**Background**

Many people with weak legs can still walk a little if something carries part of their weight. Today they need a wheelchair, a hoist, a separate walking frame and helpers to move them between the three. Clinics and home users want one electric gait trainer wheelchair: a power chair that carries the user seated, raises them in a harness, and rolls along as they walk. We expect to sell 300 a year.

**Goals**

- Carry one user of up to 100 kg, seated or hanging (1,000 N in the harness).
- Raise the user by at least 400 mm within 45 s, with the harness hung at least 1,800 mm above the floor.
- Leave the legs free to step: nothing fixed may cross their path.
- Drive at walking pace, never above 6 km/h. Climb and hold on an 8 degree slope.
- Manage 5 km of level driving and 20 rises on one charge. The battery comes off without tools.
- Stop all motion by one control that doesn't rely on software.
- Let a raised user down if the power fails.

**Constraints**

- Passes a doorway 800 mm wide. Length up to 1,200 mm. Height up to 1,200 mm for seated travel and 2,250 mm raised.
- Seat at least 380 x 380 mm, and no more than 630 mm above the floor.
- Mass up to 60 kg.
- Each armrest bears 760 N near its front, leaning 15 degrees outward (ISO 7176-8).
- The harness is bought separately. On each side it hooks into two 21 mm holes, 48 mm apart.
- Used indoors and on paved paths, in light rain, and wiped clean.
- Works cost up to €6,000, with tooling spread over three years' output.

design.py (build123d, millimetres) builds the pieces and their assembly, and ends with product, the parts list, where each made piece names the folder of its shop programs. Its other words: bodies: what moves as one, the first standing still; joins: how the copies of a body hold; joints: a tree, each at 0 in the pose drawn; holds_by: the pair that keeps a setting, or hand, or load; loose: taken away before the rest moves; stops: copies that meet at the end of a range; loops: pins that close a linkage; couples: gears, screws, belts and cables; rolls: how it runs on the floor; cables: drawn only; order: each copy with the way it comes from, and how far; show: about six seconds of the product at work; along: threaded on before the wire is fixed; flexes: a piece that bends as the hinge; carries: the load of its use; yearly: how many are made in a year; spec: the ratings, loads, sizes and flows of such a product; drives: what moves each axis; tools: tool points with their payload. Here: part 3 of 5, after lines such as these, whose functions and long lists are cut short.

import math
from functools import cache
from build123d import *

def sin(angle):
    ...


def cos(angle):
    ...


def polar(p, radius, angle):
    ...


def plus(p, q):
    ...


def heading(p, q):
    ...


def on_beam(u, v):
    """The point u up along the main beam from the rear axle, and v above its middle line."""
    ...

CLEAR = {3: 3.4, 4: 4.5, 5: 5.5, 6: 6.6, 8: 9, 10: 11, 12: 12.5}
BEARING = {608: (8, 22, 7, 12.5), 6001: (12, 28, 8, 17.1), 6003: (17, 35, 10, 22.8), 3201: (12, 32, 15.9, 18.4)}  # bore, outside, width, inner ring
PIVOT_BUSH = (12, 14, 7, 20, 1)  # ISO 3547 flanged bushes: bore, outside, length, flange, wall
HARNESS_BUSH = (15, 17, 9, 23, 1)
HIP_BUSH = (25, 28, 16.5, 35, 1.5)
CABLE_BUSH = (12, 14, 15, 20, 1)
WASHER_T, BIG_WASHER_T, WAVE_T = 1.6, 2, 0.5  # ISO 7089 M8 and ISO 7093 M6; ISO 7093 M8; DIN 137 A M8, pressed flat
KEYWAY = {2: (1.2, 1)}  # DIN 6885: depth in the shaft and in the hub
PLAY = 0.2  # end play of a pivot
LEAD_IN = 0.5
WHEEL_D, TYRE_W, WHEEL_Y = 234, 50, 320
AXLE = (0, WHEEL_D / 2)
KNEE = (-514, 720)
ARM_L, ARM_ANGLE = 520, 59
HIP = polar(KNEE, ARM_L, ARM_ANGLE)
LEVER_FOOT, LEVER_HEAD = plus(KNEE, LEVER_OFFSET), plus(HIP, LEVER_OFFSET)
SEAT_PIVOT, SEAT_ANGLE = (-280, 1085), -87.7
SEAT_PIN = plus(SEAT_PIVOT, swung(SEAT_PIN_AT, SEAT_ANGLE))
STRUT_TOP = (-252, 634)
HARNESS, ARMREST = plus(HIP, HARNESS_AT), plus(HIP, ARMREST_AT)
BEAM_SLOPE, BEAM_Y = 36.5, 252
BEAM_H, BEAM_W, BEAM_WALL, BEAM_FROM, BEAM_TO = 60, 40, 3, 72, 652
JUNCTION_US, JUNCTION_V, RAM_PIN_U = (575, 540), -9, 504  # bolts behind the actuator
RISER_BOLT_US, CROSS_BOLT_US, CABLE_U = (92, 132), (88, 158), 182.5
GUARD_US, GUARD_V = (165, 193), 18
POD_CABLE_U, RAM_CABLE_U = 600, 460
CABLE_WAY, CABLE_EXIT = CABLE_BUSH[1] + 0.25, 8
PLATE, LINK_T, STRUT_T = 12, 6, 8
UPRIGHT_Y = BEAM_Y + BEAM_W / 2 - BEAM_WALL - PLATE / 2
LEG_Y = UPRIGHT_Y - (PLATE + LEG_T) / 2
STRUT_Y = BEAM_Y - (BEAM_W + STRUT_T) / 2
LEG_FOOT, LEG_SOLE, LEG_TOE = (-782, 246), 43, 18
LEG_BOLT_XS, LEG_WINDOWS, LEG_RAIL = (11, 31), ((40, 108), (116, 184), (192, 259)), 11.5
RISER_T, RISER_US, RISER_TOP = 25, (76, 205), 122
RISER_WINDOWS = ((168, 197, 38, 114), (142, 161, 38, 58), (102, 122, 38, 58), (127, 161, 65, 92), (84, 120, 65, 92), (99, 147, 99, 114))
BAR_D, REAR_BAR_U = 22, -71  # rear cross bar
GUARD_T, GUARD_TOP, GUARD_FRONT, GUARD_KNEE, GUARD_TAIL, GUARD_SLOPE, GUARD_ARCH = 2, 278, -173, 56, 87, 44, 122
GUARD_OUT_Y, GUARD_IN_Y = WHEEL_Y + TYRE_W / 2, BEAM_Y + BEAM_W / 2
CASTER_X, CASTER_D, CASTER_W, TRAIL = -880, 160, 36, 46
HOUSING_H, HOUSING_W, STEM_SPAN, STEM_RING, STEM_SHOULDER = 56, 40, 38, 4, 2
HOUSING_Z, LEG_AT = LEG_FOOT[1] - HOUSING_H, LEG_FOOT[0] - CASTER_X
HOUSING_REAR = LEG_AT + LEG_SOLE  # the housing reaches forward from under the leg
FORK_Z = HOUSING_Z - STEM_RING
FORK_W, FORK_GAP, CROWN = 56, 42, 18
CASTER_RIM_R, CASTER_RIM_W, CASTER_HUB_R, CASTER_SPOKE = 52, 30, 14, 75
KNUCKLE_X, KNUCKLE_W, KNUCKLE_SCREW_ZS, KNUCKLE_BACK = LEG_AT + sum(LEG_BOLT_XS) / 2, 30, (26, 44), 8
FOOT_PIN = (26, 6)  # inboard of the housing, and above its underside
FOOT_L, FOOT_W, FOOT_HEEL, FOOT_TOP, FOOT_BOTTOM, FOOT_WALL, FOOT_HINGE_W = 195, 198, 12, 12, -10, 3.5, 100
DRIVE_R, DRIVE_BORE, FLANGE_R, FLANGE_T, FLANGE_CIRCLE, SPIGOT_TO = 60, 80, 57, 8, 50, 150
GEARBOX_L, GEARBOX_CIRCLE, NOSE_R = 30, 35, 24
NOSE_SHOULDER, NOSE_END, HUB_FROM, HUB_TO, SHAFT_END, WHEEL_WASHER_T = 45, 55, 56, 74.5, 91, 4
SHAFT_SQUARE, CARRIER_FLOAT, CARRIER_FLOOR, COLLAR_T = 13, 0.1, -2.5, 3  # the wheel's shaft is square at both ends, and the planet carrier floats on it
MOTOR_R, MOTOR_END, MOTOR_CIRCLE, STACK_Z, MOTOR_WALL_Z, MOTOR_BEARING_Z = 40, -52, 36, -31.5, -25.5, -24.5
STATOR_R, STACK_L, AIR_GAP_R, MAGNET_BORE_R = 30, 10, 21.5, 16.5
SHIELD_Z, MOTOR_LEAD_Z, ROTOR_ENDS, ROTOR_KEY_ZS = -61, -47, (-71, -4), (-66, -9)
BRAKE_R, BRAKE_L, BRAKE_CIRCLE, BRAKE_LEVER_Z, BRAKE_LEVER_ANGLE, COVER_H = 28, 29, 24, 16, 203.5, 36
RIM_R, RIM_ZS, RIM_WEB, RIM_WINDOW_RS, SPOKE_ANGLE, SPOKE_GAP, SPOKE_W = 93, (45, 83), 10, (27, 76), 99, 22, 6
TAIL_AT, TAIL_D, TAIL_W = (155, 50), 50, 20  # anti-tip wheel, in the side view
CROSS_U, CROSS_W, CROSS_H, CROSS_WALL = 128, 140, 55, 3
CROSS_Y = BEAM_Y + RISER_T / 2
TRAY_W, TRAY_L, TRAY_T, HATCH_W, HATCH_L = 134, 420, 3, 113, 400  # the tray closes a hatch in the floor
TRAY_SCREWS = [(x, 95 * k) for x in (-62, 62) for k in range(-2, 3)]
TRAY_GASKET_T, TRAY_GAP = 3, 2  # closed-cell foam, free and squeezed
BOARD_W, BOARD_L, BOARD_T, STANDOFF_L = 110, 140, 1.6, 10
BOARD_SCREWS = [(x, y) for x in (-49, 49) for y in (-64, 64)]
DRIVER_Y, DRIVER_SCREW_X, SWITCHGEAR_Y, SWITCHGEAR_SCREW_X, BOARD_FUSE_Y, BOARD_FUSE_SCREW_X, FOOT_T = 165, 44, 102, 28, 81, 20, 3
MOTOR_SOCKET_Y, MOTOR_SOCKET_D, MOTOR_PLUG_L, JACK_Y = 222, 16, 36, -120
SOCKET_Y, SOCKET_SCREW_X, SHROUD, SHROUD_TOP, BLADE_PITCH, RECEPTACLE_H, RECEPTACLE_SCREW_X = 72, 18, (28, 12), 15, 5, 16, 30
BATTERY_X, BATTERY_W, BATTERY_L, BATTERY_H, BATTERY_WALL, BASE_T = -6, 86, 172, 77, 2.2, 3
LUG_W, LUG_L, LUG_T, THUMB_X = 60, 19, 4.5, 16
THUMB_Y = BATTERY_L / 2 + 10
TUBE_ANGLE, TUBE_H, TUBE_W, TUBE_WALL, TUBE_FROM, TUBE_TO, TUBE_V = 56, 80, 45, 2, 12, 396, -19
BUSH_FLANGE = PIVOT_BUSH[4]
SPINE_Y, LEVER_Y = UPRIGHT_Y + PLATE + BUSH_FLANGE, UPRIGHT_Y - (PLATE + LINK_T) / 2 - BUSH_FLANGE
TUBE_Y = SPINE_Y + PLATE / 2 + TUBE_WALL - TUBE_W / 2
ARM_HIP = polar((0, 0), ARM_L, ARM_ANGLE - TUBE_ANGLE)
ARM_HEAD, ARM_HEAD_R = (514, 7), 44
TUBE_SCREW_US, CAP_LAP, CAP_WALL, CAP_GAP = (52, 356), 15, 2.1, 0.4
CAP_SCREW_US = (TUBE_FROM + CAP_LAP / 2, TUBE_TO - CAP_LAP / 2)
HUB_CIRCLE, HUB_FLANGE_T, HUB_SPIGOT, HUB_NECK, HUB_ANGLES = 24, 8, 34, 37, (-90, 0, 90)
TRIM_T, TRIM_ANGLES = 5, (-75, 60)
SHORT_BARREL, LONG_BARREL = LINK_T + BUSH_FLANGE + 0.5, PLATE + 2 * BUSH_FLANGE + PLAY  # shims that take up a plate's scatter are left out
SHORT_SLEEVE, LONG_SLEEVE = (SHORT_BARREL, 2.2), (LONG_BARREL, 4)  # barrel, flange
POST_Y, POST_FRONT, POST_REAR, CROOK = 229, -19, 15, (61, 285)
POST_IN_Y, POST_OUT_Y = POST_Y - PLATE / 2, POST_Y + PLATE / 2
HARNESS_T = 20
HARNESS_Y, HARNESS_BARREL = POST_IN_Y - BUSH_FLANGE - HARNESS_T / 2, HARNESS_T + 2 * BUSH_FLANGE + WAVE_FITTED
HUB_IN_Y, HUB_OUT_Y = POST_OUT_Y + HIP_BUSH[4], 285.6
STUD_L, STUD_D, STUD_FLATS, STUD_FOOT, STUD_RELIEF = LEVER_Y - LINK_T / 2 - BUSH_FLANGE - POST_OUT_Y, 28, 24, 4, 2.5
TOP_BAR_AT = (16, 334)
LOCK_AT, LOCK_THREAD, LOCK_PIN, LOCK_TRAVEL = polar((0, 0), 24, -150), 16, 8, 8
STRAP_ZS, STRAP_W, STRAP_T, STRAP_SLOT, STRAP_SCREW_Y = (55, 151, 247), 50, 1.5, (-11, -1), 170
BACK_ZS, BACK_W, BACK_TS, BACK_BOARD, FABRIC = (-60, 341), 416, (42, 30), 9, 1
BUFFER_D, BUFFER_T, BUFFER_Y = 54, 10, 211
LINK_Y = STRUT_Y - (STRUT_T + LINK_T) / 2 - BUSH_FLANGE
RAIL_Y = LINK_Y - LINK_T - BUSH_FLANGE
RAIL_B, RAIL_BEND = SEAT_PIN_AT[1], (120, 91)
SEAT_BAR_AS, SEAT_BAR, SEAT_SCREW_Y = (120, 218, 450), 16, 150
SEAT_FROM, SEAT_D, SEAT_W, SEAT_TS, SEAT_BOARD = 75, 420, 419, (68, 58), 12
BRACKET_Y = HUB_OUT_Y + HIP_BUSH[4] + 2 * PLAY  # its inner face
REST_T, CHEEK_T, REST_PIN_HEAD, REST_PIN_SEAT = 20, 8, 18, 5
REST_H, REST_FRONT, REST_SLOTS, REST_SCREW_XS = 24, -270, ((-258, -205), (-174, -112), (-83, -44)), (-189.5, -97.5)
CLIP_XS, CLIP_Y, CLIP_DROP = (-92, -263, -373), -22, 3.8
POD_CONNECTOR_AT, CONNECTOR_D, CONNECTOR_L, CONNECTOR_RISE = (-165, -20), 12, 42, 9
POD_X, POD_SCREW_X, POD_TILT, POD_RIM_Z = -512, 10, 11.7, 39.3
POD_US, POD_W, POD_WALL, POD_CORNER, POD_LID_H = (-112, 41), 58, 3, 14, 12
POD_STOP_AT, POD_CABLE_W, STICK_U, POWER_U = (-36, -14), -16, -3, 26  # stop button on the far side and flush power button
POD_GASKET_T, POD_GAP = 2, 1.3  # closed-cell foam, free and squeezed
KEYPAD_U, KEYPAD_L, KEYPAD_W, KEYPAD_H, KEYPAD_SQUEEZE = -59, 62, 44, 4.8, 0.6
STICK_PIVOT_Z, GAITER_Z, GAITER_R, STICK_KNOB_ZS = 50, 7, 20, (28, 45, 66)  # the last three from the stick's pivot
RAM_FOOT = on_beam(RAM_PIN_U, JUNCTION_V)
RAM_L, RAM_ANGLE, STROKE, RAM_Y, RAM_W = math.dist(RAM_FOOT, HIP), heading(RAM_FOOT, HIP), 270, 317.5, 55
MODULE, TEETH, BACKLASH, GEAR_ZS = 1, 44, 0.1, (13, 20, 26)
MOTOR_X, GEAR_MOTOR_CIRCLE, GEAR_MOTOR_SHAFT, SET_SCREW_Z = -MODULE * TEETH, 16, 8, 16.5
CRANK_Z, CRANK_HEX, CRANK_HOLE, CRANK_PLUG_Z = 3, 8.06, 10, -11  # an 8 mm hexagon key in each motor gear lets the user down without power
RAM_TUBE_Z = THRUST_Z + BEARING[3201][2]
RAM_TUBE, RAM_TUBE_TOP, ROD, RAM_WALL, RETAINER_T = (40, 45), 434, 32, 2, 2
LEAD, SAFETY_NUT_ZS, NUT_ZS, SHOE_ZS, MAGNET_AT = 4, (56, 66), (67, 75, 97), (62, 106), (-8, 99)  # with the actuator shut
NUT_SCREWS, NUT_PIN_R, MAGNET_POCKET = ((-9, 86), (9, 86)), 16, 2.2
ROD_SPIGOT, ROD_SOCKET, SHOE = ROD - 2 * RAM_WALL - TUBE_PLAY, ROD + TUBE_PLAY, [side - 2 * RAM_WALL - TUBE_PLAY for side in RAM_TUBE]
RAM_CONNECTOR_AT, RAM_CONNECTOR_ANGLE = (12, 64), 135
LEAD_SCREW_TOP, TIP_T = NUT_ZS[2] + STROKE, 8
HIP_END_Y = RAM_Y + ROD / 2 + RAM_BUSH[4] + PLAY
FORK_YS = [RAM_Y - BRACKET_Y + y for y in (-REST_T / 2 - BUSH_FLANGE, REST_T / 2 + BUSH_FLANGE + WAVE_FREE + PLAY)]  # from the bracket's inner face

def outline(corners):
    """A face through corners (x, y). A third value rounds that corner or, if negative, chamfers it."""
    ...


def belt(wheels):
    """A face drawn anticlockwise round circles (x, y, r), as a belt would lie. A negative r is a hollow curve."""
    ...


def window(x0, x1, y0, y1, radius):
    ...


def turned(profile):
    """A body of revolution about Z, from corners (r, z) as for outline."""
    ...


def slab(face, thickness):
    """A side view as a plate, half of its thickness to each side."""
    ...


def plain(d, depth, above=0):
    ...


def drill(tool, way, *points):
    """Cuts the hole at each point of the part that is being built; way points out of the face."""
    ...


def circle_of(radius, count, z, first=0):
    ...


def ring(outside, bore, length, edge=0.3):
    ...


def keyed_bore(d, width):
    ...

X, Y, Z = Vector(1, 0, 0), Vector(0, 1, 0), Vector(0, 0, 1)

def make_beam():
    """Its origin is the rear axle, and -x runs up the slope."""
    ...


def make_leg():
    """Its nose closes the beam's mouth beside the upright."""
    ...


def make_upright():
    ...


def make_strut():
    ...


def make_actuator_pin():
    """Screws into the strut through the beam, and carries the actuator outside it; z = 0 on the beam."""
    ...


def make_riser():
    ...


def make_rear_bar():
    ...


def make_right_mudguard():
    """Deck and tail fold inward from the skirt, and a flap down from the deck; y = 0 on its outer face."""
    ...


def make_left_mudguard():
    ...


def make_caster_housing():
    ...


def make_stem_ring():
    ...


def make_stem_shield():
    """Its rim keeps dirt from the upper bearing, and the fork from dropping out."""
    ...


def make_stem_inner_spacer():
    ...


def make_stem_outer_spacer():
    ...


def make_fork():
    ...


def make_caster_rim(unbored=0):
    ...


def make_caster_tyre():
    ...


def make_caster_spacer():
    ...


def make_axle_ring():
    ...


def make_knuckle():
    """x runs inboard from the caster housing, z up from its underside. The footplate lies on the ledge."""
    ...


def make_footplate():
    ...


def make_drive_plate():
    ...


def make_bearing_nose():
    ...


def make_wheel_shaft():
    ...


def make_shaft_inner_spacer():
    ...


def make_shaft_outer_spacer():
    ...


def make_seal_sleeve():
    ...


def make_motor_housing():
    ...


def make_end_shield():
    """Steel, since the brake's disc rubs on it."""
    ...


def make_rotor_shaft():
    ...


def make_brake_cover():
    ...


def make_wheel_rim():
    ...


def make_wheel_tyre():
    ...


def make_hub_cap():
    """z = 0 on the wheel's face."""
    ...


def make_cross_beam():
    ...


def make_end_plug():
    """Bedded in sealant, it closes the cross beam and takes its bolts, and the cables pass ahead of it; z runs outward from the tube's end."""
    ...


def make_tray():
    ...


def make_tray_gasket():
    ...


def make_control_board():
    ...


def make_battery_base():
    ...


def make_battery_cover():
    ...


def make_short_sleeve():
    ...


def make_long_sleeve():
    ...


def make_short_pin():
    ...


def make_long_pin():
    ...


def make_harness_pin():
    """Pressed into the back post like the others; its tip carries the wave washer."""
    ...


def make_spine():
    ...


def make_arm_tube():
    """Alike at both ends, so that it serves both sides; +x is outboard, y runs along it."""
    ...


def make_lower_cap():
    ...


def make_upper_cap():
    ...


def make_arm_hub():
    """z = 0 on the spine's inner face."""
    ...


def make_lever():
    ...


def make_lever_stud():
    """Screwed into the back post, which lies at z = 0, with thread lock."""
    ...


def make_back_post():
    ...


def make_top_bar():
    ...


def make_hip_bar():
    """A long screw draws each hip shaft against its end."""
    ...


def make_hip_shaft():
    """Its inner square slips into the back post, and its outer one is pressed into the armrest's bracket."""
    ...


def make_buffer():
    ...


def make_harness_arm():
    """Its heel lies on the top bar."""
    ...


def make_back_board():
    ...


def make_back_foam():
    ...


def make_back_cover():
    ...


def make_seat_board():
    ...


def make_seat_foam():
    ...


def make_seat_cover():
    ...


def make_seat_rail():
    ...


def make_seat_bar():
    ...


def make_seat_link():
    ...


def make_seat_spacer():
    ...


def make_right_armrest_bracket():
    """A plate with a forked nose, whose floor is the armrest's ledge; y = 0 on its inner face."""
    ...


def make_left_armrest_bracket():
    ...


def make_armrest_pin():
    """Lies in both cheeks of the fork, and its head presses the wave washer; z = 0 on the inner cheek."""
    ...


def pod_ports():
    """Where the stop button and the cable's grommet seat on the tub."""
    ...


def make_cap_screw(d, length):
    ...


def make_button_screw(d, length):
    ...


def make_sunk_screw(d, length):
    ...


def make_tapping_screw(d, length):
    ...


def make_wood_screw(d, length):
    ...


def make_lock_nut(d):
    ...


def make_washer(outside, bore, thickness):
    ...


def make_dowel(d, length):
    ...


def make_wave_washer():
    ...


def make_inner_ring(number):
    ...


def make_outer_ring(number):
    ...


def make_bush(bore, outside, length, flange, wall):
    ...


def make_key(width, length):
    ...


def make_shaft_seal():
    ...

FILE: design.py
def make_snap_bush():
    r = CABLE_EXIT / 2
    return turned([(3, 1.2, 0.6), (r + 1.5, 1.2, 0.5), (r + 1.5, 0), (r, 0), (r, -BEAM_WALL), (r + 0.4, -BEAM_WALL), (r - 0.4, -6), (3, -6)])


def make_cable_clip():
    """Hangs from z = 0; the cable runs along x."""
    with BuildPart() as clip:
        with BuildSketch(Plane.YZ):
            Rectangle(10, 1.2, align=(Align.CENTER, Align.MAX))
            with Locations((0, -CLIP_DROP)):
                Circle(3.6)
                Circle(2.6, mode=Mode.SUBTRACT)
                Rectangle(3.6, 5, align=(Align.CENTER, Align.MAX), mode=Mode.SUBTRACT)
        extrude(amount=8, both=True)
    return clip.part


def make_clinch_nut():
    return turned([(2, -0.9), (2.7, -0.9), (2.7, 0), (3.95, 0), (3.95, 2), (2, 2)])


def make_thumb_screw():
    with BuildPart() as screw:
        add(turned([(0, -16), (2, -16, -0.4), (2, 0), (4, 0), (4, 6), (8, 6, -0.4), (8, 9.5, -0.4), (0, 9.5)]))
        drill(plain(1, 3.5), Z, *circle_of(8.1, 24, 9.5))
    return screw.part


def make_insert():
    return turned([(1.5, 0), (2, 0), (2, -4), (1.5, -4)])


def make_standoff():
    return ring(4.2, 3, STANDOFF_L, 0)


def make_magnet():
    return turned([(0, 0), (3, 0), (3, 2), (0, 2)])


def make_jack():
    return turned([(2.8, 2), (5, 2), (5, 0), (4, 0), (4, -8), (3.25, -8), (3.25, -13), (0, -13), (0, -7), (2.8, -7)])


# ---------------------------------------------------------------- bought: units
def make_tail_wheel():
    r, half = TAIL_D / 2, TAIL_W / 2
    return turned([(4.1, -half), (9, -half), (9, 1 - half), (r, 1 - half, 4), (r, half - 1, 4), (9, half - 1), (9, half), (4.1, half)])


def make_dust_cap():
    return turned([(0, 5), (11, 5, 8), (16, 2), (16, 0), (14.05, 0), (14.05, -6, -0.5), (12.5, -6), (12.5, 1.5), (9, 3.2), (0, 3.2)])


def make_reflector():
    with BuildPart() as reflector:
        with BuildSketch():
            add(belt([(52, 0, 13), (3, 10, 3), (3, -10, 3)]))
        extrude(amount=3)
        chamfer(reflector.edges().group_by(Axis.Z)[-1], 1)
    return reflector.part


def make_gearbox_ring():
    half, r = GEARBOX_L / 2, DRIVE_BORE / 2 - 0.05
    with BuildPart() as housing:
        add(turned([(9, -half + PLAY), (r, -half + PLAY, -0.5), (r, half, -0.5), (14, half), (14, half - 2), (31, half - 2), (31, 1.5 - half), (9, 1.5 - half)]))
        drill(plain(4, 10), Z, *circle_of(GEARBOX_CIRCLE, 4, half, 45))
    return housing.part


def make_gearbox_carrier():
    with BuildPart() as carrier:
        add(turned([(0, -3), (30, -3), (30, 4), (13, 4), (13, GEARBOX_L / 2 - COLLAR_T), (0, GEARBOX_L / 2 - COLLAR_T)]))
        with Locations(*circle_of(19, 3, -8)):
            Cylinder(11, 10)
        with BuildSketch(Plane.XY.offset(CARRIER_FLOOR)):
            Rectangle(SHAFT_SQUARE, SHAFT_SQUARE)
        extrude(amount=GEARBOX_L, mode=Mode.SUBTRACT)
    return carrier.part


def make_gearbox_sun():
    with BuildPart() as sun:
        with BuildSketch(Plane.XY.offset(-13.2)):
            Circle(7.5)
            add(keyed_bore(BEARING[608][0], 2), mode=Mode.SUBTRACT)
        extrude(amount=9.9)
    return sun.part


def make_stator():
    with BuildPart() as stack:
        add(ring(2 * STATOR_R, 2 * AIR_GAP_R, STACK_L, 0))
        with Locations((0, 0, STACK_L / 2)), PolarLocations(AIR_GAP_R, 18):
            Box(2.4, 1.2, STACK_L, mode=Mode.SUBTRACT)
    return stack.part


def make_windings():
    inner, outer = AIR_GAP_R + 1.3, STATOR_R - 1.8
    with BuildPart() as windings:
        add(turned([(inner, 0), (outer, 0), (outer, 4.5, -1.3), (inner, 4.5, -1.3)]))
        with Locations((0, 0, 4.5)), PolarLocations((inner + outer) / 2, 18):
            Box(8, 0.9, 6.8, mode=Mode.SUBTRACT)
    return windings.part


def make_hall_board():
    with BuildPart() as board:
        add(ring(2 * STATOR_R - 5, 2 * AIR_GAP_R + 0.8, 1.2, 0))
        Box(2 * STATOR_R, 2 * STATOR_R, 3, align=(Align.MAX, Align.CENTER, Align.CENTER), mode=Mode.SUBTRACT)
        with Locations((0, 0, -2)), PolarLocations(AIR_GAP_R + 0.65, 3, -12, 36):
            Box(1, 2.8, 4.6)
    return board.part


def make_magnet_ring():
    outer = AIR_GAP_R - 0.6
    with BuildPart() as rotor:
        add(ring(2 * outer, 2 * MAGNET_BORE_R, STACK_L + 4, 0))
        with Locations((0, 0, STACK_L / 2 + 2)), PolarLocations(outer, 20):
            Box(4.8, 0.5, STACK_L + 4, mode=Mode.SUBTRACT)
    return rotor.part


def make_brake_body():
    with BuildPart() as body:
        add(turned([(7.5, 8.15), (BRAKE_R, 8.15), (BRAKE_R, BRAKE_L, -0.5), (17, BRAKE_L), (17, BRAKE_L - 0.8), (7.5, BRAKE_L - 0.8)]))
        with Locations(*circle_of(BRAKE_CIRCLE, 3, 4.5)):
            Cylinder(2.75, 9)
        drill(plain(3.2, BRAKE_L), Z, *circle_of(BRAKE_CIRCLE, 3, BRAKE_L))
    return body.part


def make_brake_plate():
    with BuildPart() as plate:
        add(turned([(7.5, 5), (BRAKE_R - 0.5, 5), (BRAKE_R - 0.5, 8), (7.5, 8)]))
        drill(plain(5.9, 3), Z, *circle_of(BRAKE_CIRCLE, 3, 8))
    return plate.part


def make_brake_disc():
    with BuildPart() as disc:
        add(turned([(0, 0), (20.25, 0), (20.25, 5), (7, 5), (7, 10), (0, 10)]))
        with BuildSketch():
            add(keyed_bore(BEARING[608][0], 2))
        extrude(amount=10, mode=Mode.SUBTRACT)
    return disc.part


def make_brake_seal():
    """A band round the disc and the air gap."""
    return ring(2 * BRAKE_R + 2.4, 2 * BRAKE_R - 0.5, 11)


def make_brake_lever():
    tip = -31  # cranked outboard, to lie ahead of the tyre
    with BuildPart() as lever:
        add(slab(outline([(BRAKE_R, BRAKE_LEVER_Z - 2), (68, BRAKE_LEVER_Z - 2, 6), (86, tip + 10, 10), (118, tip + 10), (118, tip + 14), (89, tip + 14, 6), (71, BRAKE_LEVER_Z + 2, 10),
                          (BRAKE_R, BRAKE_LEVER_Z + 2)]), 7))
        with Locations(Plane((112, 0, tip + 12), z_dir=X)):
            add(turned([(0, 0), (5.5, 0, 1), (7.5, 35, 4), (0, 35)]))
    return lever.part


def footed_box(length, width, height, screw_x):
    """A case on a foot with two screw holes."""
    with BuildPart() as unit:
        with BuildSketch():
            RectangleRounded(2 * screw_x + 12, width, 3)
            with Locations((-screw_x, 0), (screw_x, 0)):
                Circle(CLEAR[3] / 2, mode=Mode.SUBTRACT)
        extrude(amount=FOOT_T)
        with BuildSketch():
            RectangleRounded(length, width, 3)
        extrude(amount=height)
    return unit.part


def make_driver():
    with BuildPart() as driver:
        add(footed_box(76, 62, 26, DRIVER_SCREW_X))
        with Locations((0, 26, 26), (0, -26, 26)):  # terminal rows
            Box(62, 10, 16, mode=Mode.SUBTRACT)
    return driver.part


def make_contactor():
    return footed_box(42, 34, 32, SWITCHGEAR_SCREW_X)


def make_fuse_holder():
    return footed_box(44, 22, 22, SWITCHGEAR_SCREW_X)


def make_board_fuse():
    return footed_box(28, 14, 18, BOARD_FUSE_SCREW_X)


def make_motor_socket():
    r = MOTOR_SOCKET_D / 2
    return turned([(0, -12), (r, -12, -0.7), (r, 0), (10.5, 0), (10.5, 3, -0.5), (r, 3), (r, 12, -0.7), (6, 12), (6, 4), (0, 4)])


def make_motor_plug():
    r = MOTOR_SOCKET_D / 2
    with BuildPart() as plug:
        add(turned([(0, 4), (5.9, 4, -0.5), (5.9, 12), (r, 12), (r, 4), (10, 4, -0.5), (10, 17, -0.5), (9, 17), (8, MOTOR_PLUG_L, 1.5), (0, MOTOR_PLUG_L)]))
        drill(plain(1.5, 13), Z, *circle_of(10.2, 16, 17))
    return plug.part


def panel_nut(d, across, wall):
    with BuildPart() as nut:
        with BuildSketch(Plane.XY.offset(-wall)):
            RegularPolygon(across / 2, 6, major_radius=False)
            Circle(d / 2, mode=Mode.SUBTRACT)
        extrude(amount=-3)
    return nut.part


def make_motor_socket_nut():
    return panel_nut(MOTOR_SOCKET_D, 19, CROSS_WALL)


def make_connector():
    """Plug and socket, mated and lying in their holder along x; drawn as one"""
    r, half = CONNECTOR_D / 2, CONNECTOR_L / 2
    with BuildPart() as connector:
        with Locations(Plane((0, 0, CONNECTOR_RISE), z_dir=X)):
            add(turned([(0, -half), (r - 2, -half), (r - 0.7, 5 - half), (r - 0.7, 0), (r, 0, -0.4), (r, 10, -0.4), (r - 0.7, 10), (r - 0.7, half - 5), (r - 2, half), (0, half)]))
        with Locations((-8, 0, 0)):
            Box(14, 10, CONNECTOR_RISE, align=(Align.CENTER, Align.CENTER, Align.MIN))
    return connector.part


def make_jack_cap():
    return turned([(4.75, 0.2, -0.3), (6.5, 0.2), (6.5, 4, 1), (0, 4), (0, 2), (4.75, 2)])


def make_battery_socket():
    """Its blades stand in a shroud, which leads the battery on before they touch."""
    with BuildPart() as socket:
        with BuildSketch():
            RectangleRounded(46, 14, 3)
            with Locations((-SOCKET_SCREW_X, 0), (SOCKET_SCREW_X, 0)):
                Circle(CLEAR[3] / 2, mode=Mode.SUBTRACT)
        extrude(amount=2)
        with BuildSketch():
            SlotOverall(26, 10)
        extrude(amount=-12)
        with BuildSketch():
            RectangleRounded(*SHROUD, 2.5)
        extrude(amount=SHROUD_TOP)
        chamfer(socket.edges().group_by(Axis.Z)[-1], 1)
        with BuildSketch(Plane.XY.offset(2)):
            RectangleRounded(SHROUD[0] - 3, SHROUD[1] - 3, 1)
        extrude(amount=SHROUD_TOP, mode=Mode.SUBTRACT)
        with BuildSketch():
            with GridLocations(BLADE_PITCH, 0, 4, 1):
                Rectangle(1.1, 5.8)
        extrude(amount=SHROUD_TOP - 4)
    return socket.part


def make_battery_receptacle():
    """Stands on the base, so that its live contacts lie deep in slots behind the base's window."""
    with BuildPart() as receptacle:
        with BuildSketch():
            RectangleRounded(2 * RECEPTACLE_SCREW_X + 10, 18, 4)
        extrude(amount=RECEPTACLE_H)
        with BuildSketch():
            RectangleRounded(SHROUD[0] + 0.6, SHROUD[1] + 0.6, 2.8)
            RectangleRounded(SHROUD[0] - 3.6, SHROUD[1] - 3.6, 1, mode=Mode.SUBTRACT)
            with GridLocations(BLADE_PITCH, 0, 4, 1):
                Rectangle(1.2, 6)
        extrude(amount=SHROUD_TOP - BASE_T + 0.5, mode=Mode.SUBTRACT)
        for way in (1, -1):
            drill(plain(7, 1.5), -Z, (way * SOCKET_SCREW_X, 0, 0))
            drill(plain(3, 8), -Z, (way * RECEPTACLE_SCREW_X, 0, 0))
    return receptacle.part


def make_cell_pack():
    """Seven by four 18650 cells in shrink wrap, with the protection board at one end."""
    with BuildPart() as pack:
        with BuildSketch():
            with Locations((0, -6)):
                RectangleRounded(75, 132, 9)
        extrude(amount=68)
        with Locations((0, SOCKET_Y - 4, 46)):
            Box(56, 18, 36)
    return pack.part


def make_strap():
    """Each end goes round the rear rail of a back post and closes on itself by hook and loop; drawn as closed loops"""
    (x0, x1), t = STRAP_SLOT, STRAP_T
    with BuildPart() as strap:
        with BuildSketch():
            add(window(x0, x0 + t, -POST_IN_Y, POST_IN_Y, 0))
            for way in (1, -1):
                y0, y1 = sorted((way * POST_IN_Y, way * POST_OUT_Y))
                add(window(x0, POST_REAR + t, y0 - t, y1 + t, 1))
                add(window(x0 + t, POST_REAR, y0, y1, 0), mode=Mode.SUBTRACT)
                add(window(x0 + t, x1 - t, way * POST_IN_Y - 0.01, way * POST_IN_Y + 0.01, 0), mode=Mode.SUBTRACT)
        extrude(amount=STRAP_W / 2, both=True)
        drill(plain(3.9, t), X, *[(x0 + t, k * STRAP_SCREW_Y, 0) for k in (-1, 1)])
    return strap.part


def make_lock_body():
    with BuildPart() as body:
        add(turned([(0, -HARNESS_T), (LOCK_THREAD / 2, -HARNESS_T, -0.9), (LOCK_THREAD / 2, 0), (0, 0)]))
        with BuildSketch():
            RegularPolygon(9.5, 6, major_radius=False)
        extrude(amount=7)
        drill(plain(LOCK_PIN + 0.06, HARNESS_T + 7), Z, (0, 0, 7))
    return body.part


def make_lock_pin():
    r, tip = LOCK_PIN / 2, -HARNESS_T - LOCK_TRAVEL
    return turned([(0, tip), (r, tip, -0.6), (r, 7), (8.5, 7), (8.5, 16, 5), (11.5, 19, 2), (11.5, 24, 3), (7.5, 28, 8), (0, 28)])


def make_knob():
    with BuildPart() as knob:
        add(turned([(0, -15), (3, -15, -0.6), (3, 0), (9, 0), (9, 15), (12, 19, 1), (12, 25, 2), (0, 25)]))
        drill(plain(3, 10), Z, *circle_of(12.7, 12, 25))
    return knob.part


def make_joystick_base():
    z, rim = STICK_PIVOT_Z, 6
    with BuildPart() as base:
        add(turned([(0, POD_WALL), (15, POD_WALL), (15, z + rim, 2), (11.2, z + rim), (11.2, z - 11.2, 8), (0, z - 11.2)]))
        drill(plain(5, 10), -Z, *[(k * POD_SCREW_X, 0, POD_WALL) for k in (-1, 1)])
    return base.part


def make_joystick_lever():
    """z = 0 at its pivot, as for its gaiter and knob."""
    with BuildPart() as lever:
        Sphere(11)
        add(turned([(0, 0), (4, 0), (4, STICK_KNOB_ZS[1], -0.5), (0, STICK_KNOB_ZS[1])]))
    return lever.part


def make_joystick_gaiter():
    z, top = GAITER_Z, STICK_KNOB_ZS[0] - 0.5
    folds = [(15.5, 13), (12.5, 14), (12, 18.5), (9, 19.5), (8.5, 24), (5.5, 25)]
    return turned([(16.4, z), (GAITER_R, z), (GAITER_R, z + 1.2), (17.2, z + 1.2), *folds, (5.5, top), (3.95, top), (3.95, 24.4), *[(r - 0.9, h - 0.7) for r, h in folds[-2::-1]]])


def make_joystick_knob():
    (z0, z1, z2), bore = STICK_KNOB_ZS, 3.96
    return turned([(bore, z0, -LEAD_IN), (13, z0, 1), (13, z0 + 3, 1), (7, z0 + 5, 3), (4.5, z2, 4), (0, z2), (0, z1), (bore, z1)])


def make_power_button():
    with BuildPart() as button:
        add(turned([(0, -18), (5, -18), (5, -12), (6, -12), (6, 0), (7, 0), (7, 1.5, -0.8), (4.7, 1.5), (4.7, 0.5), (4.5, 0.5), (4.5, 1.8, 0.25), (0, 1.8)]))
        with Locations((0, 0, -20.5)), GridLocations(5, 0, 2, 1):
            Box(0.5, 2.2, 5)
    return button.part


def make_power_button_nut():
    return panel_nut(12, 14, POD_WALL)


def make_stop_body():
    return turned([(6.7, 5), (10, 5, 1.2), (10, 0), (8, 0), (8, -9.5), (0, -9.5), (0, 0), (6.7, 0)])


def make_stop_head():
    return turned([(0, 4.2), (6.56, 4.2), (6.56, 13), (15, 13, 1.5), (15, 27, 7), (0, 27)])


def make_stop_nut():
    return turned([(8, -POD_WALL), (10, -POD_WALL), (10, -POD_WALL - 4), (8, -POD_WALL - 4)])


def make_stop_contacts():
    with BuildPart() as contacts:
        with Locations((0, 0, -18.75)):
            Box(17.8, 17.8, 18.5)
        with Locations((0, 0, -31)), GridLocations(8.8, 13, 2, 2):
            Box(2.8, 0.5, 6)
    return contacts.part


def make_gear_motor_gearbox():
    with BuildPart() as gearbox:
        add(turned([(0, -50), (21, -50, -0.4), (21, 0, -0.4), (12.5, 0), (12.5, 2.5), (4.1, 2.5), (4.1, -8), (0, -8)]))
        drill(plain(4, 8), Z, *circle_of(GEAR_MOTOR_CIRCLE, 4, 0, 45))
    return gearbox.part


def make_gear_motor_can():
    with BuildPart() as can:
        add(turned([(0, -131), (18.8, -131), (18.8, -117), (20.9, -117, 1.2), (20.9, -50), (0, -50)]))
        with Locations((8.4, 0, -133)):  # six-way plug on the encoder
            Box(5, 15, 5)
    return can.part


def make_gear_motor_shaft():
    with BuildPart() as shaft:
        add(turned([(0, -8), (GEAR_MOTOR_SHAFT / 2, -8), (GEAR_MOTOR_SHAFT / 2, 22, -0.4), (0, 22)]))
        with Locations((7, 0, 14)):
            Box(8, 8, 16, mode=Mode.SUBTRACT)
    return shaft.part


def make_lead_screw():
    """Tr18 x 4, with its ends turned by the supplier."""
    r = BEARING[3201][0] / 2
    with BuildPart() as screw:
        add(turned([(0, GEAR_ZS[0]), (r, GEAR_ZS[0], -0.5), (r, RAM_TUBE_Z), (9, RAM_TUBE_Z), (11, RAM_TUBE_Z + 2), (11, SAFETY_NUT_ZS[0]), (9, SAFETY_NUT_ZS[0]), (9, LEAD_SCREW_TOP, -1), (0, LEAD_SCREW_TOP)]))
        drill(plain(4, 2 * r), X, (r, 0, SET_SCREW_Z))
        drill(plain(6, 16), Z, (0, 0, LEAD_SCREW_TOP))
    return screw.part


def square_nut(z0, z1):
    with BuildPart() as nut:
        with BuildSketch(Plane.XY.offset(z0)):
            RectangleRounded(ROD, ROD, 3)
            Circle(9.05, mode=Mode.SUBTRACT)
        extrude(amount=z1 - z0)
    return nut.part


def make_lead_nut():
    """The inner tube stands on its flange, and is screwed to its body."""
    z0, z1, z2 = NUT_ZS
    with BuildPart() as nut:
        add(square_nut(z0, z1))
        with BuildSketch(Plane.XY.offset(z1)):
            RectangleRounded(ROD_SPIGOT, ROD_SPIGOT, 2)
            Circle(9.05, mode=Mode.SUBTRACT)
        extrude(amount=z2 - z1)
        for way in (1, -1):
            drill(plain(4, 7), Y * way, *[(x, way * ROD_SPIGOT / 2, z) for x, z in NUT_SCREWS])
        drill(plain(3, 7), -Z, *circle_of(NUT_PIN_R, 2, z0, 45))
    return nut.part


def make_safety_nut():
    """Follows unloaded on two pins, and catches the bronze nut if that wears through."""
    with BuildPart() as nut:
        add(square_nut(*SAFETY_NUT_ZS))
        with Locations(*circle_of(NUT_PIN_R, 2, SAFETY_NUT_ZS[1] + 3, 45)):
            Cylinder(1.5, 6)
    return nut.part


def make_crank_plug():
    r = CRANK_HOLE / 2 + 0.1
    return turned([(0, 8), (r, 8, -1), (r, 0, 0.5), (1.5, 0), (1.5, -4), (3, -4, 0.7), (3, -6, 0.7), (0, -6)])


def make_head_trim():
    """About the middle of the spine's head."""
    first, last = TRIM_ANGLES
    with BuildPart() as trim:
        with BuildSketch(Plane((0, 0, 0), x_dir=(cos(first), 0, sin(first)), z_dir=(-sin(first), 0, cos(first)))):
            add(outline([(ARM_HEAD_R, -PLATE / 2), (ARM_HEAD_R + TRIM_T, -PLATE / 2, 3), (ARM_HEAD_R + TRIM_T, PLATE / 2, 3), (ARM_HEAD_R, PLATE / 2)]))
        revolve(axis=Axis((0, 0, 0), (0, -1, 0)), revolution_arc=last - first)
    return trim.part


def make_reed_switch():
    with BuildPart() as switch:
        with BuildSketch():
            SlotOverall(7, 6)
            Rectangle(6, 24)
        extrude(amount=4)
    return switch.part

# ---------------------------------------------------------------- places, given for the right side (+y)
OUT, IN, FLIP, REAR, FRONT = Rot(-90, 0, 0), Rot(90, 0, 0), Rot(180, 0, 0), Rot(0, 90, 0), Rot(0, -90, 0)  # where a piece's z points


def frame(p, y=0, angle=0):
    """At the point p of the side view, with x raised by angle."""
    return Pos(p[0], y, p[1]) * Rot(0, -angle, 0)


def up(z):
    return Pos(0, 0, z)


def left(place):
    plane = Plane(place)
    origin, x_dir, z_dir = (Vector(v.X, -v.Y, v.Z) for v in (plane.origin, plane.x_dir, plane.z_dir))
    return Plane(origin, x_dir, z_dir).location


def both(piece, *places):
    """The left side's copies, then the right side's."""
    return [place * piece for place in (*map(left, places), *places)]


def round_about(place, radius, count, z, first=0, way=Pos()):
    return [place * Pos(p) * way for p in circle_of(radius, count, z, first)]


def keyed(place, width, radius, z):
    return place * Pos(radius - KEYWAY[width][0], 0, z) * REAR


BEAM = frame(AXLE, BEAM_Y, -BEAM_SLOPE)
DRIVE, WHEEL = BEAM * OUT, frame(AXLE, BEAM_Y, SPOKE_ANGLE) * OUT
MOTOR = frame(AXLE, BEAM_Y, BRAKE_LEVER_ANGLE) * OUT
BRAKE, STATOR = MOTOR * up(SHIELD_Z) * FLIP, MOTOR * up(STACK_Z) * FLIP
WHEEL_BEARINGS = [DRIVE * up(z) for z in (GEARBOX_L / 2, NOSE_SHOULDER - BEARING[6003][2])]
MOTOR_BEARINGS = [MOTOR * up(z) for z in (MOTOR_BEARING_Z, MOTOR_END - BEARING[608][2])]
HOUSING, FORK = Pos(CASTER_X, LEG_Y, HOUSING_Z), Pos(CASTER_X, LEG_Y, FORK_Z)
STEM_BEARINGS = [HOUSING * up(z) for z in (STEM_SPAN - BEARING[6001][2], 0)]
CASTER_AXLE = (CASTER_X + TRAIL, CASTER_D / 2)
CASTER = frame(CASTER_AXLE, LEG_Y, CASTER_SPOKE) * OUT
CASTER_BEARINGS = [CASTER * up(z) for z in (CASTER_W / 2 - BEARING[608][2], -CASTER_W / 2)]
KNUCKLE = HOUSING * Pos(KNUCKLE_X, -HOUSING_W / 2, 0) * Rot(0, 0, -90)
FOOTREST = KNUCKLE * frame(FOOT_PIN)
CROSS = frame(on_beam(CROSS_U, RISER_TOP + CROSS_H / 2), 0, -BEAM_SLOPE)
TRAY, CROSS_TOP = CROSS * up(-TRAY_T - TRAY_GAP - CROSS_H / 2), CROSS * up(CROSS_H / 2)
MOTOR_SOCKET, JACK = CROSS * Pos(0, MOTOR_SOCKET_Y, -CROSS_H / 2) * FLIP, CROSS * Pos(CROSS_W / 2, JACK_Y, 0) * REAR
BATTERY = CROSS_TOP * Pos(BATTERY_X, 0, 0)
ARM, SPINE = frame(KNEE, TUBE_Y, TUBE_ANGLE), frame(KNEE, SPINE_Y, TUBE_ANGLE)
CAPS = ARM * up(TUBE_V)
ARM_HUB = frame(HIP, SPINE_Y - PLATE / 2, TUBE_ANGLE + heading(ARM_HIP, ARM_HEAD)) * OUT
SEAT = frame(SEAT_PIVOT, 0, SEAT_ANGLE)
SEAT_BACK = SEAT * frame((SEAT_FROM + SEAT_D / 2, RAIL_B - SEAT_BAR / 2)) * FLIP
BACK = frame(plus(HIP, (STRAP_SLOT[0], sum(BACK_ZS) / 2)), 0, 90)
LOCK = frame(plus(HARNESS, LOCK_AT), HARNESS_Y - HARNESS_T / 2) * IN
PAD_BASE = frame(ARMREST, RAM_Y) * up(REST_H / 2)
LEFT_BASE = left(PAD_BASE)
POD_FOOT = LEFT_BASE * Pos(POD_X, 0, 0)
POD = POD_FOOT * frame((0, POD_RIM_Z), 0, -POD_TILT)
LID = POD * up(POD_GAP)
KEYPAD, POWER = LID * Pos(KEYPAD_U, 0, POD_LID_H - POD_WALL - KEYPAD_H), LID * Pos(POWER_U, 0, POD_LID_H)
STICK, POD_CONNECTOR = POD_FOOT * up(STICK_PIVOT_Z), PAD_BASE * Pos(*POD_CONNECTOR_AT, 0) * FLIP
STOP, POD_GROMMET = (POD * port.location for port in pod_ports())
RAM = frame(RAM_FOOT, RAM_Y, RAM_ANGLE - 90)
RAM_OUT, RAM_HEAD, RAM_MOTOR = RAM * up(STROKE), RAM * up(RAM_L), RAM * Pos(MOTOR_X, 0, 0)
PINION = RAM_MOTOR * Rot(0, 0, 180 / TEETH)
RAM_CONNECTOR = RAM * frame(RAM_CONNECTOR_AT, -RAM_W / 2, RAM_CONNECTOR_ANGLE) * IN

# A pivot stands on a plate's face, and z runs away from that face. The seat's are sleeves that an M8 screw clamps; the others are solid pins.
KNEE_PIVOT = frame(KNEE, SPINE_Y - PLATE / 2) * IN
LEVER_PIVOTS = [frame(LEVER_FOOT, UPRIGHT_Y - PLATE / 2) * IN, frame(LEVER_HEAD, POST_OUT_Y + STUD_L) * OUT]
LINK_PIVOTS = [frame(STRUT_TOP, STRUT_Y - STRUT_T / 2) * IN, frame(SEAT_PIN, RAIL_Y + LINK_T / 2) * OUT]
RAIL_PIVOT, HARNESS_PIVOT = frame(SEAT_PIVOT, POST_IN_Y) * IN, frame(HARNESS, POST_IN_Y) * IN
REST_PIVOT = frame(ARMREST, BRACKET_Y + FORK_YS[0]) * OUT
PIN_ENDS = [KNEE_PIVOT * up(LONG_BARREL), *[place * up(SHORT_BARREL) for place in LEVER_PIVOTS]]
NEAR_BUSH, FAR_BUSH = up(BUSH_FLANGE) * FLIP, up(BUSH_FLANGE + PLATE)
HARNESS_FAR_BUSH, REST_FAR_BUSH = HARNESS_PIVOT * up(BUSH_FLANGE + HARNESS_T), REST_PIVOT * up(BUSH_FLANGE + REST_T)
SHORT_HEAD, LONG_HEAD = up(sum(SHORT_SLEEVE)), up(sum(LONG_SLEEVE))


def both_faces(place, x, y, z):
    """On the outboard and the inboard face of a part, y from its middle."""
    return place * Pos(x, y, z) * OUT, place * Pos(x, -y, z) * IN


if __name__ == "__main__":
    pivot_bush, washer, big_washer = make_bush(*PIVOT_BUSH), make_washer(16, 8.4, WASHER_T), make_washer(24, 8.4, BIG_WASHER_T)
    assembly = Compound(children=[
        *both(make_beam(), BEAM),  # Beam
        *both(make_leg(), frame(LEG_FOOT, LEG_Y)),  # Front leg
        *both(make_upright(), frame(KNEE, UPRIGHT_Y)),  # Knee upright
        *both(make_strut(), frame(STRUT_TOP, STRUT_Y)),  # Seat strut
        *both(washer, *[BEAM * Pos(-u, BEAM_W / 2, JUNCTION_V) * OUT for u in JUNCTION_US]),  # Junction washer
        *both(make_button_screw(8, 50), *[BEAM * Pos(-u, BEAM_W / 2 + WASHER_T, JUNCTION_V) * OUT for u in JUNCTION_US]),  # Junction screw
        *both(make_snap_bush(), *[BEAM * Pos(-u, 0, BEAM_H / 2) for u in (POD_CABLE_U, RAM_CABLE_U)]),  # Beam cable bush
        *both(make_actuator_pin(), frame(RAM_FOOT, BEAM_Y + BEAM_W / 2) * OUT),  # Actuator pin
        *both(make_riser(), BEAM),  # Riser
        *both(make_bush(*CABLE_BUSH), BEAM * Pos(-CABLE_U, 0, RISER_WINDOWS[0][2]), BEAM * Pos(-CABLE_U, 0, RISER_WINDOWS[0][3]) * FLIP),  # Riser cable bush
        *both(make_cap_screw(8, 80), *[BEAM * Pos(-u, 0, -BEAM_H / 2) * FLIP for u in RISER_BOLT_US]),  # Riser bolt
        frame(on_beam(REAR_BAR_U, 0)) * OUT * make_rear_bar(),  # Rear bar-1
        *both(make_cap_screw(10, 60), BEAM * Pos(-REAR_BAR_U, BEAM_W / 2, 0) * OUT),  # Rear bar bolt
        frame(AXLE, -GUARD_OUT_Y) * make_left_mudguard(),  # Left mudguard-1
        frame(AXLE, GUARD_OUT_Y) * make_right_mudguard(),  # Right mudguard-1
        *both(make_tapping_screw(4.8, 9.5), *[BEAM * Pos(-u, BEAM_W / 2 + GUARD_T, GUARD_V) * OUT for u in GUARD_US]),  # Mudguard screw

        *both(make_caster_housing(), HOUSING),  # Caster housing
        *both(make_cap_screw(8, 60), *[HOUSING * Pos(LEG_AT + x, 0, 10) * FLIP for x in LEG_BOLT_XS]),  # Caster housing bolt
        *both(make_reflector(), HOUSING * Pos(HOUSING_REAR - 2, HOUSING_W / 2, 31) * OUT * Rot(0, 0, 180)),  # Reflector
        *both(make_outer_ring(6001), *STEM_BEARINGS),  # Stem bearing outer ring
        *both(make_inner_ring(6001), *STEM_BEARINGS),  # Stem bearing inner ring
        *both(make_stem_outer_spacer(), HOUSING * up(BEARING[6001][2])),  # Stem outer spacer
        *both(make_stem_inner_spacer(), HOUSING * up(BEARING[6001][2])),  # Stem inner spacer
        *both(make_stem_ring(), FORK),  # Stem ring
        *both(make_stem_shield(), HOUSING * up(STEM_SPAN)),  # Stem shield
        *both(make_cap_screw(12, 80), FORK * up(-CROWN) * FLIP),  # Stem bolt
        *both(make_lock_nut(12), HOUSING * up(STEM_SPAN + STEM_RING)),  # Stem nut
        *both(make_dust_cap(), HOUSING * up(HOUSING_H)),  # Dust cap
        *both(make_fork(), FORK),  # Caster fork
        *both(make_caster_rim(), CASTER),  # Caster rim
        *both(make_caster_tyre(), CASTER),  # Caster tyre
        *both(make_outer_ring(608), *CASTER_BEARINGS),  # Caster bearing outer ring
        *both(make_inner_ring(608), *CASTER_BEARINGS),  # Caster bearing inner ring
        *both(make_caster_spacer(), CASTER * up(BEARING[608][2] - CASTER_W / 2)),  # Caster spacer
        *both(make_axle_ring(), CASTER * up(CASTER_W / 2), CASTER * up(-FORK_GAP / 2)),  # Axle ring
        *both(washer, CASTER * up(FORK_W / 2), CASTER * up(-FORK_W / 2) * FLIP),  # Axle washer
        *both(make_button_screw(8, 70), CASTER * up(FORK_W / 2 + WASHER_T)),  # Caster axle
        *both(make_lock_nut(8), CASTER * up(-FORK_W / 2 - WASHER_T) * FLIP),  # Caster axle nut
        *both(make_knuckle(), KNUCKLE),  # Footrest knuckle
        *both(make_sunk_screw(6, 20), *[KNUCKLE * Pos(KNUCKLE_BACK, 0, z) * REAR for z in KNUCKLE_SCREW_ZS]),  # Knuckle screw
        *both(make_footplate(), FOOTREST),  # Footplate
        *both(make_washer(16, 8.4, WAVE_T), *both_faces(FOOTREST, 0, KNUCKLE_W / 2, 0)),  # Footrest wave washer
        *both(make_dowel(8, FOOT_HINGE_W), FOOTREST * OUT * up(-FOOT_HINGE_W / 2)),  # Footrest pin

        *both(make_drive_plate(), BEAM),  # Drive plate
        *both(make_tail_wheel(), frame(TAIL_AT, BEAM_Y) * OUT),  # Tail wheel
        *both(make_dowel(8, BEAM_W), frame(TAIL_AT, BEAM_Y - BEAM_W / 2) * OUT),  # Tail pin
        *both(make_bearing_nose(), DRIVE),  # Bearing nose
        *both(make_cap_screw(5, 16), *round_about(DRIVE, FLANGE_CIRCLE, 6, BEAM_W / 2 + FLANGE_T, 30)),  # Nose screw
        *both(make_outer_ring(6003), *WHEEL_BEARINGS),  # Wheel bearing outer ring
        *both(make_inner_ring(6003), *WHEEL_BEARINGS),  # Wheel bearing inner ring
        *both(make_shaft_outer_spacer(), WHEEL_BEARINGS[0] * up(BEARING[6003][2])),  # Shaft outer spacer
        *both(make_shaft_inner_spacer(), WHEEL_BEARINGS[0] * up(BEARING[6003][2])),  # Shaft inner spacer
        *both(make_shaft_seal(), DRIVE * up(NOSE_END) * FLIP),  # Shaft seal
        *both(make_seal_sleeve(), WHEEL * up(NOSE_SHOULDER)),  # Seal sleeve
        *both(make_wheel_shaft(), WHEEL),  # Wheel shaft
        *both(make_gearbox_ring(), DRIVE),  # Reducer ring gear
        *both(make_gearbox_carrier(), WHEEL),  # Reducer carrier
        *both(make_gearbox_sun(), MOTOR),  # Reducer sun
        *both(make_cap_screw(4, 20), *round_about(DRIVE, GEARBOX_CIRCLE, 4, BEAM_W / 2 + FLANGE_T, 45)),  # Reducer screw
        *both(make_motor_housing(), MOTOR),  # Motor housing
        *both(make_cap_screw(5, 16), *round_about(MOTOR, FLANGE_CIRCLE, 6, -BEAM_W / 2 - FLANGE_T, 30, FLIP)),  # Motor screw
        *both(make_stator(), STATOR),  # Motor stator
        *both(make_windings(), STATOR * FLIP, STATOR * up(STACK_L)),  # Motor winding
        *both(make_hall_board(), STATOR * up(STACK_L + 4.5)),  # Hall sensor board
        *both(make_magnet_ring(), STATOR * up(-2)),  # Motor rotor
        *both(make_rotor_shaft(), MOTOR),  # Rotor shaft
        *both(make_key(2, 8), *[keyed(MOTOR, 2, BEARING[608][0] / 2, z) for z in ROTOR_KEY_ZS]),  # Rotor key
        *both(make_outer_ring(608), *MOTOR_BEARINGS),  # Motor bearing outer ring
        *both(make_inner_ring(608), *MOTOR_BEARINGS),  # Motor bearing inner ring
        *both(make_end_shield(), MOTOR),  # End shield
        *both(make_cap_screw(4, 16), *round_about(MOTOR, MOTOR_CIRCLE, 4, SHIELD_Z, 45, FLIP)),  # End shield screw
        *both(make_brake_body(), BRAKE),  # Brake coil
        *both(make_brake_plate(), BRAKE),  # Brake armature
        *both(make_brake_disc(), BRAKE),  # Brake disc
        *both(make_brake_lever(), BRAKE),  # Brake release lever
        *both(make_brake_seal(), BRAKE),  # Brake seal
        *both(make_cap_screw(3, 35), *round_about(BRAKE, BRAKE_CIRCLE, 3, BRAKE_L)),  # Brake screw
        *both(make_brake_cover(), BRAKE),  # Brake cover
        *both(make_cap_screw(4, 8), *round_about(BRAKE, MOTOR_CIRCLE, 2, 3, 90)),  # Brake cover screw
        *both(make_wheel_rim(), WHEEL),  # Wheel rim
        *both(make_wheel_tyre(), WHEEL * up(WHEEL_Y - BEAM_Y)),  # Wheel tyre
        *both(make_washer(25, 10.5, WHEEL_WASHER_T), WHEEL * up(HUB_TO)),  # Wheel washer
        *both(make_lock_nut(10), WHEEL * up(HUB_TO + WHEEL_WASHER_T)),  # Wheel nut
        *both(make_hub_cap(), WHEEL * up(RIM_ZS[1])),  # Hub cap

        CROSS * make_cross_beam(),  # Cross beam-1
        *both(make_end_plug(), CROSS * Pos(0, CROSS_Y, 0) * OUT),  # End plug
        *both(make_button_screw(8, 70), *[CROSS_TOP * Pos(CROSS_U - u, BEAM_Y, 0) for u in CROSS_BOLT_US]),  # Cross beam bolt
        *both(make_motor_socket(), MOTOR_SOCKET),  # Motor socket
        *both(make_motor_socket_nut(), MOTOR_SOCKET),  # Motor socket nut
        *both(make_motor_plug(), MOTOR_SOCKET),  # Motor plug
        TRAY * make_tray(),  # Tray-1
        TRAY * up(TRAY_T) * make_tray_gasket(),  # Tray gasket-1
        *[TRAY * Pos(x, y, 0) * FLIP * make_button_screw(3, 8) for x, y in TRAY_SCREWS],  # Tray screw
        *[TRAY * Pos(x, y, 0) * make_standoff() for x, y in BOARD_SCREWS],  # Standoff
        TRAY * up(STANDOFF_L) * make_control_board(),  # Control board-1
        *[TRAY * Pos(x, y, STANDOFF_L + BOARD_T) * make_button_screw(3, 6) for x, y in BOARD_SCREWS],  # Board screw
        *both(make_driver(), TRAY * Pos(0, DRIVER_Y, TRAY_T)),  # Motor driver
        TRAY * Pos(0, -SWITCHGEAR_Y, TRAY_T) * make_contactor(),  # Contactor-1
        TRAY * Pos(0, SWITCHGEAR_Y, TRAY_T) * make_fuse_holder(),  # Fuse-1
        *both(make_button_screw(3, 6), *[TRAY * Pos(k * x, y, TRAY_T + FOOT_T) for x, y in ((DRIVER_SCREW_X, DRIVER_Y), (SWITCHGEAR_SCREW_X, SWITCHGEAR_Y)) for k in (-1, 1)]),  # Module screw, thread lock
        TRAY * Pos(0, BOARD_FUSE_Y, TRAY_T) * make_board_fuse(),  # Board fuse-1
        *[TRAY * Pos(k * BOARD_FUSE_SCREW_X, BOARD_FUSE_Y, TRAY_T + FOOT_T) * make_button_screw(3, 6) for k in (-1, 1)],  # Board fuse screw, thread lock
        JACK * make_jack(),  # Charging socket-1
        JACK * make_jack_cap(),  # Charging socket cap-1
        BATTERY * Pos(0, SOCKET_Y, 0) * make_battery_socket(),  # Battery socket-1
        *[BATTERY * Pos(k * SOCKET_SCREW_X, SOCKET_Y, 2) * make_button_screw(3, 6) for k in (-1, 1)],  # Socket screw
        BATTERY * make_battery_base(),  # Battery base-1
        BATTERY * up(BASE_T) * make_cell_pack(),  # Battery pack-1
        BATTERY * Pos(0, SOCKET_Y, BASE_T) * make_battery_receptacle(),  # Battery receptacle-1
        *[BATTERY * Pos(k * RECEPTACLE_SCREW_X, SOCKET_Y, 0) * FLIP * make_sunk_screw(3, 8) for k in (-1, 1)],  # Receptacle screw
        BATTERY * up(BASE_T) * make_battery_cover(),  # Battery cover-1
        *both(make_insert(), BATTERY * Pos(0, THUMB_Y, BASE_T) * FLIP),  # Battery insert
        *both(make_sunk_screw(3, 6), BATTERY * Pos(0, THUMB_Y, 0) * FLIP),  # Battery screw
        *both(make_thumb_screw(), *[BATTERY * Pos(k * THUMB_X, THUMB_Y, BASE_T + LUG_T) for k in (-1, 1)]),  # Battery thumb screw
        *both(make_clinch_nut(), *[BATTERY * Pos(k * THUMB_X, THUMB_Y, -CROSS_WALL) * FLIP for k in (-1, 1)]),  # Battery nut

        *both(make_spine(), SPINE),  # Arm spine
        *both(make_head_trim(), SPINE * frame(ARM_HEAD)),  # Head trim
        *both(make_arm_tube(), CAPS * Pos((TUBE_FROM + TUBE_TO) / 2, 0, 0) * Rot(0, 0, 90)),  # Arm tube
        *both(make_button_screw(5, 10), *[CAPS * Pos(u, TUBE_W / 2, 0) * OUT for u in TUBE_SCREW_US]),  # Arm tube screw, thread lock
        *both(make_lower_cap(), CAPS),  # Lower cap
        *both(make_upper_cap(), CAPS),  # Upper cap
        *both(make_tapping_screw(2.9, 6.5), *[CAPS * Pos(u, 0, TUBE_H / 2 + CAP_GAP + CAP_WALL - 0.06) for u in CAP_SCREW_US]),  # Cap screw
        *both(make_arm_hub(), ARM_HUB),  # Arm hub
        *both(make_button_screw(6, 20), *[ARM_HUB * Pos(*polar((0, 0), HUB_CIRCLE, a), -HUB_FLANGE_T) * FLIP for a in HUB_ANGLES]),  # Hub screw
        *both(make_bush(*HIP_BUSH), frame(HIP, HUB_OUT_Y) * OUT, frame(HIP, HUB_IN_Y) * IN),  # Hip bush
        *both(make_lever(), frame(LEVER_FOOT, LEVER_Y, ARM_ANGLE)),  # Parallel lever
        *both(make_lever_stud(), frame(LEVER_HEAD, POST_OUT_Y) * OUT),  # Lever stud
        *both(make_short_pin(), LEVER_PIVOTS[0]),  # Short pin
        *both(make_long_pin(), KNEE_PIVOT),  # Long pin
        *both(make_harness_pin(), HARNESS_PIVOT),  # Harness pin
        *both(make_armrest_pin(), REST_PIVOT),  # Armrest pin, thread lock
        *both(make_wave_washer(), *[place * up(BUSH_FLANGE) for place in (HARNESS_FAR_BUSH, REST_FAR_BUSH)]),  # Pivot wave washer
        *both(big_washer, HARNESS_PIVOT * up(HARNESS_BARREL)),  # Harness washer
        *both(make_button_screw(8, 16), HARNESS_PIVOT * up(HARNESS_BARREL + BIG_WASHER_T)),  # Harness screw, thread lock
        *both(make_washer(18, 6.4, WASHER_T), *PIN_ENDS),  # Pivot washer
        *both(make_button_screw(6, 12), *[place * up(WASHER_T) for place in PIN_ENDS]),  # Pivot screw, thread lock
        *both(make_short_sleeve(), *LINK_PIVOTS),  # Short sleeve
        *both(make_long_sleeve(), RAIL_PIVOT),  # Long sleeve
        *both(make_button_screw(8, 20), LINK_PIVOTS[0] * SHORT_HEAD),  # Short pivot screw, thread lock
        *both(make_button_screw(8, 30), RAIL_PIVOT * LONG_HEAD),  # Long pivot screw, thread lock
        *both(make_button_screw(8, 30), LINK_PIVOTS[1] * SHORT_HEAD),  # Seat pin bolt
        *both(make_lock_nut(8), LINK_PIVOTS[1] * up(-LINK_T) * FLIP),  # Seat pin nut
        *both(pivot_bush, KNEE_PIVOT * NEAR_BUSH, KNEE_PIVOT * FAR_BUSH),  # Knee bush
        *both(pivot_bush, *[place * NEAR_BUSH for place in LEVER_PIVOTS]),  # Lever bush
        *both(pivot_bush, *[place * NEAR_BUSH for place in LINK_PIVOTS]),  # Link bush
        *both(pivot_bush, RAIL_PIVOT * FAR_BUSH),  # Seat bush
        *both(make_bush(*HARNESS_BUSH), HARNESS_PIVOT * NEAR_BUSH, HARNESS_FAR_BUSH),  # Harness bush
        *both(pivot_bush, REST_PIVOT * NEAR_BUSH, REST_FAR_BUSH),  # Armrest bush

        *both(make_back_post(), frame(HIP, POST_Y)),  # Back post
        frame(plus(HIP, TOP_BAR_AT)) * OUT * make_top_bar(),  # Top bar-1
        *both(make_button_screw(10, 30), frame(plus(HIP, TOP_BAR_AT), POST_OUT_Y) * OUT),  # Top bar screw
        frame(HIP) * OUT * make_hip_bar(),  # Hip bar-1
        *both(make_hip_shaft(), frame(HIP) * OUT),  # Hip shaft
        *both(big_washer, frame(HIP, HIP_END_Y) * OUT),  # Hip washer
        *both(make_cap_screw(8, 140), frame(HIP, HIP_END_Y + BIG_WASHER_T) * OUT),  # Hip screw, thread lock
        *both(make_buffer(), frame(HIP, BUFFER_Y - BUFFER_T / 2) * OUT),  # Harness buffer
        BACK * make_back_board(),  # Back board-1
        BACK * make_back_foam(),  # Back foam-1
        BACK * make_back_cover(),  # Back cover-1
        *[frame(HIP) * up(z) * make_strap() for z in STRAP_ZS],  # Back strap
        *both(make_tapping_screw(3.9, 9.5), *[frame(HIP) * Pos(STRAP_SLOT[0] + STRAP_T, STRAP_SCREW_Y, z) * REAR for z in STRAP_ZS]),  # Strap screw
        *both(make_harness_arm(), frame(HARNESS, HARNESS_Y)),  # Harness arm
        *both(make_lock_body(), LOCK),  # Harness lock body
        *both(make_lock_pin(), LOCK),  # Harness lock pin

        *both(make_seat_rail(), SEAT * Pos(0, RAIL_Y, 0)),  # Seat rail
        *[SEAT * Pos(a, 0, RAIL_B) * make_seat_bar() for a in SEAT_BAR_AS],  # Seat bar
        *both(make_button_screw(6, 20), *[SEAT * Pos(a, RAIL_Y + LINK_T / 2, RAIL_B) * OUT for a in SEAT_BAR_AS]),  # Seat bar screw
        SEAT_BACK * make_seat_board(),  # Seat board-1
        SEAT_BACK * make_seat_foam(),  # Seat foam-1
        SEAT_BACK * make_seat_cover(),  # Seat cover-1
        *both(make_wood_screw(4, 25), *[SEAT * Pos(a, SEAT_SCREW_Y, RAIL_B + SEAT_BAR / 2) for a in SEAT_BAR_AS]),  # Seat screw
        *both(make_seat_spacer(), RAIL_PIVOT),  # Seat spacer
        *both(make_seat_link(), frame(STRUT_TOP, LINK_Y, heading(STRUT_TOP, SEAT_PIN))),  # Seat link

        frame(HIP, -BRACKET_Y) * make_left_armrest_bracket(),  # Left armrest bracket-1
        frame(HIP, BRACKET_Y) * make_right_armrest_bracket(),  # Right armrest bracket-1
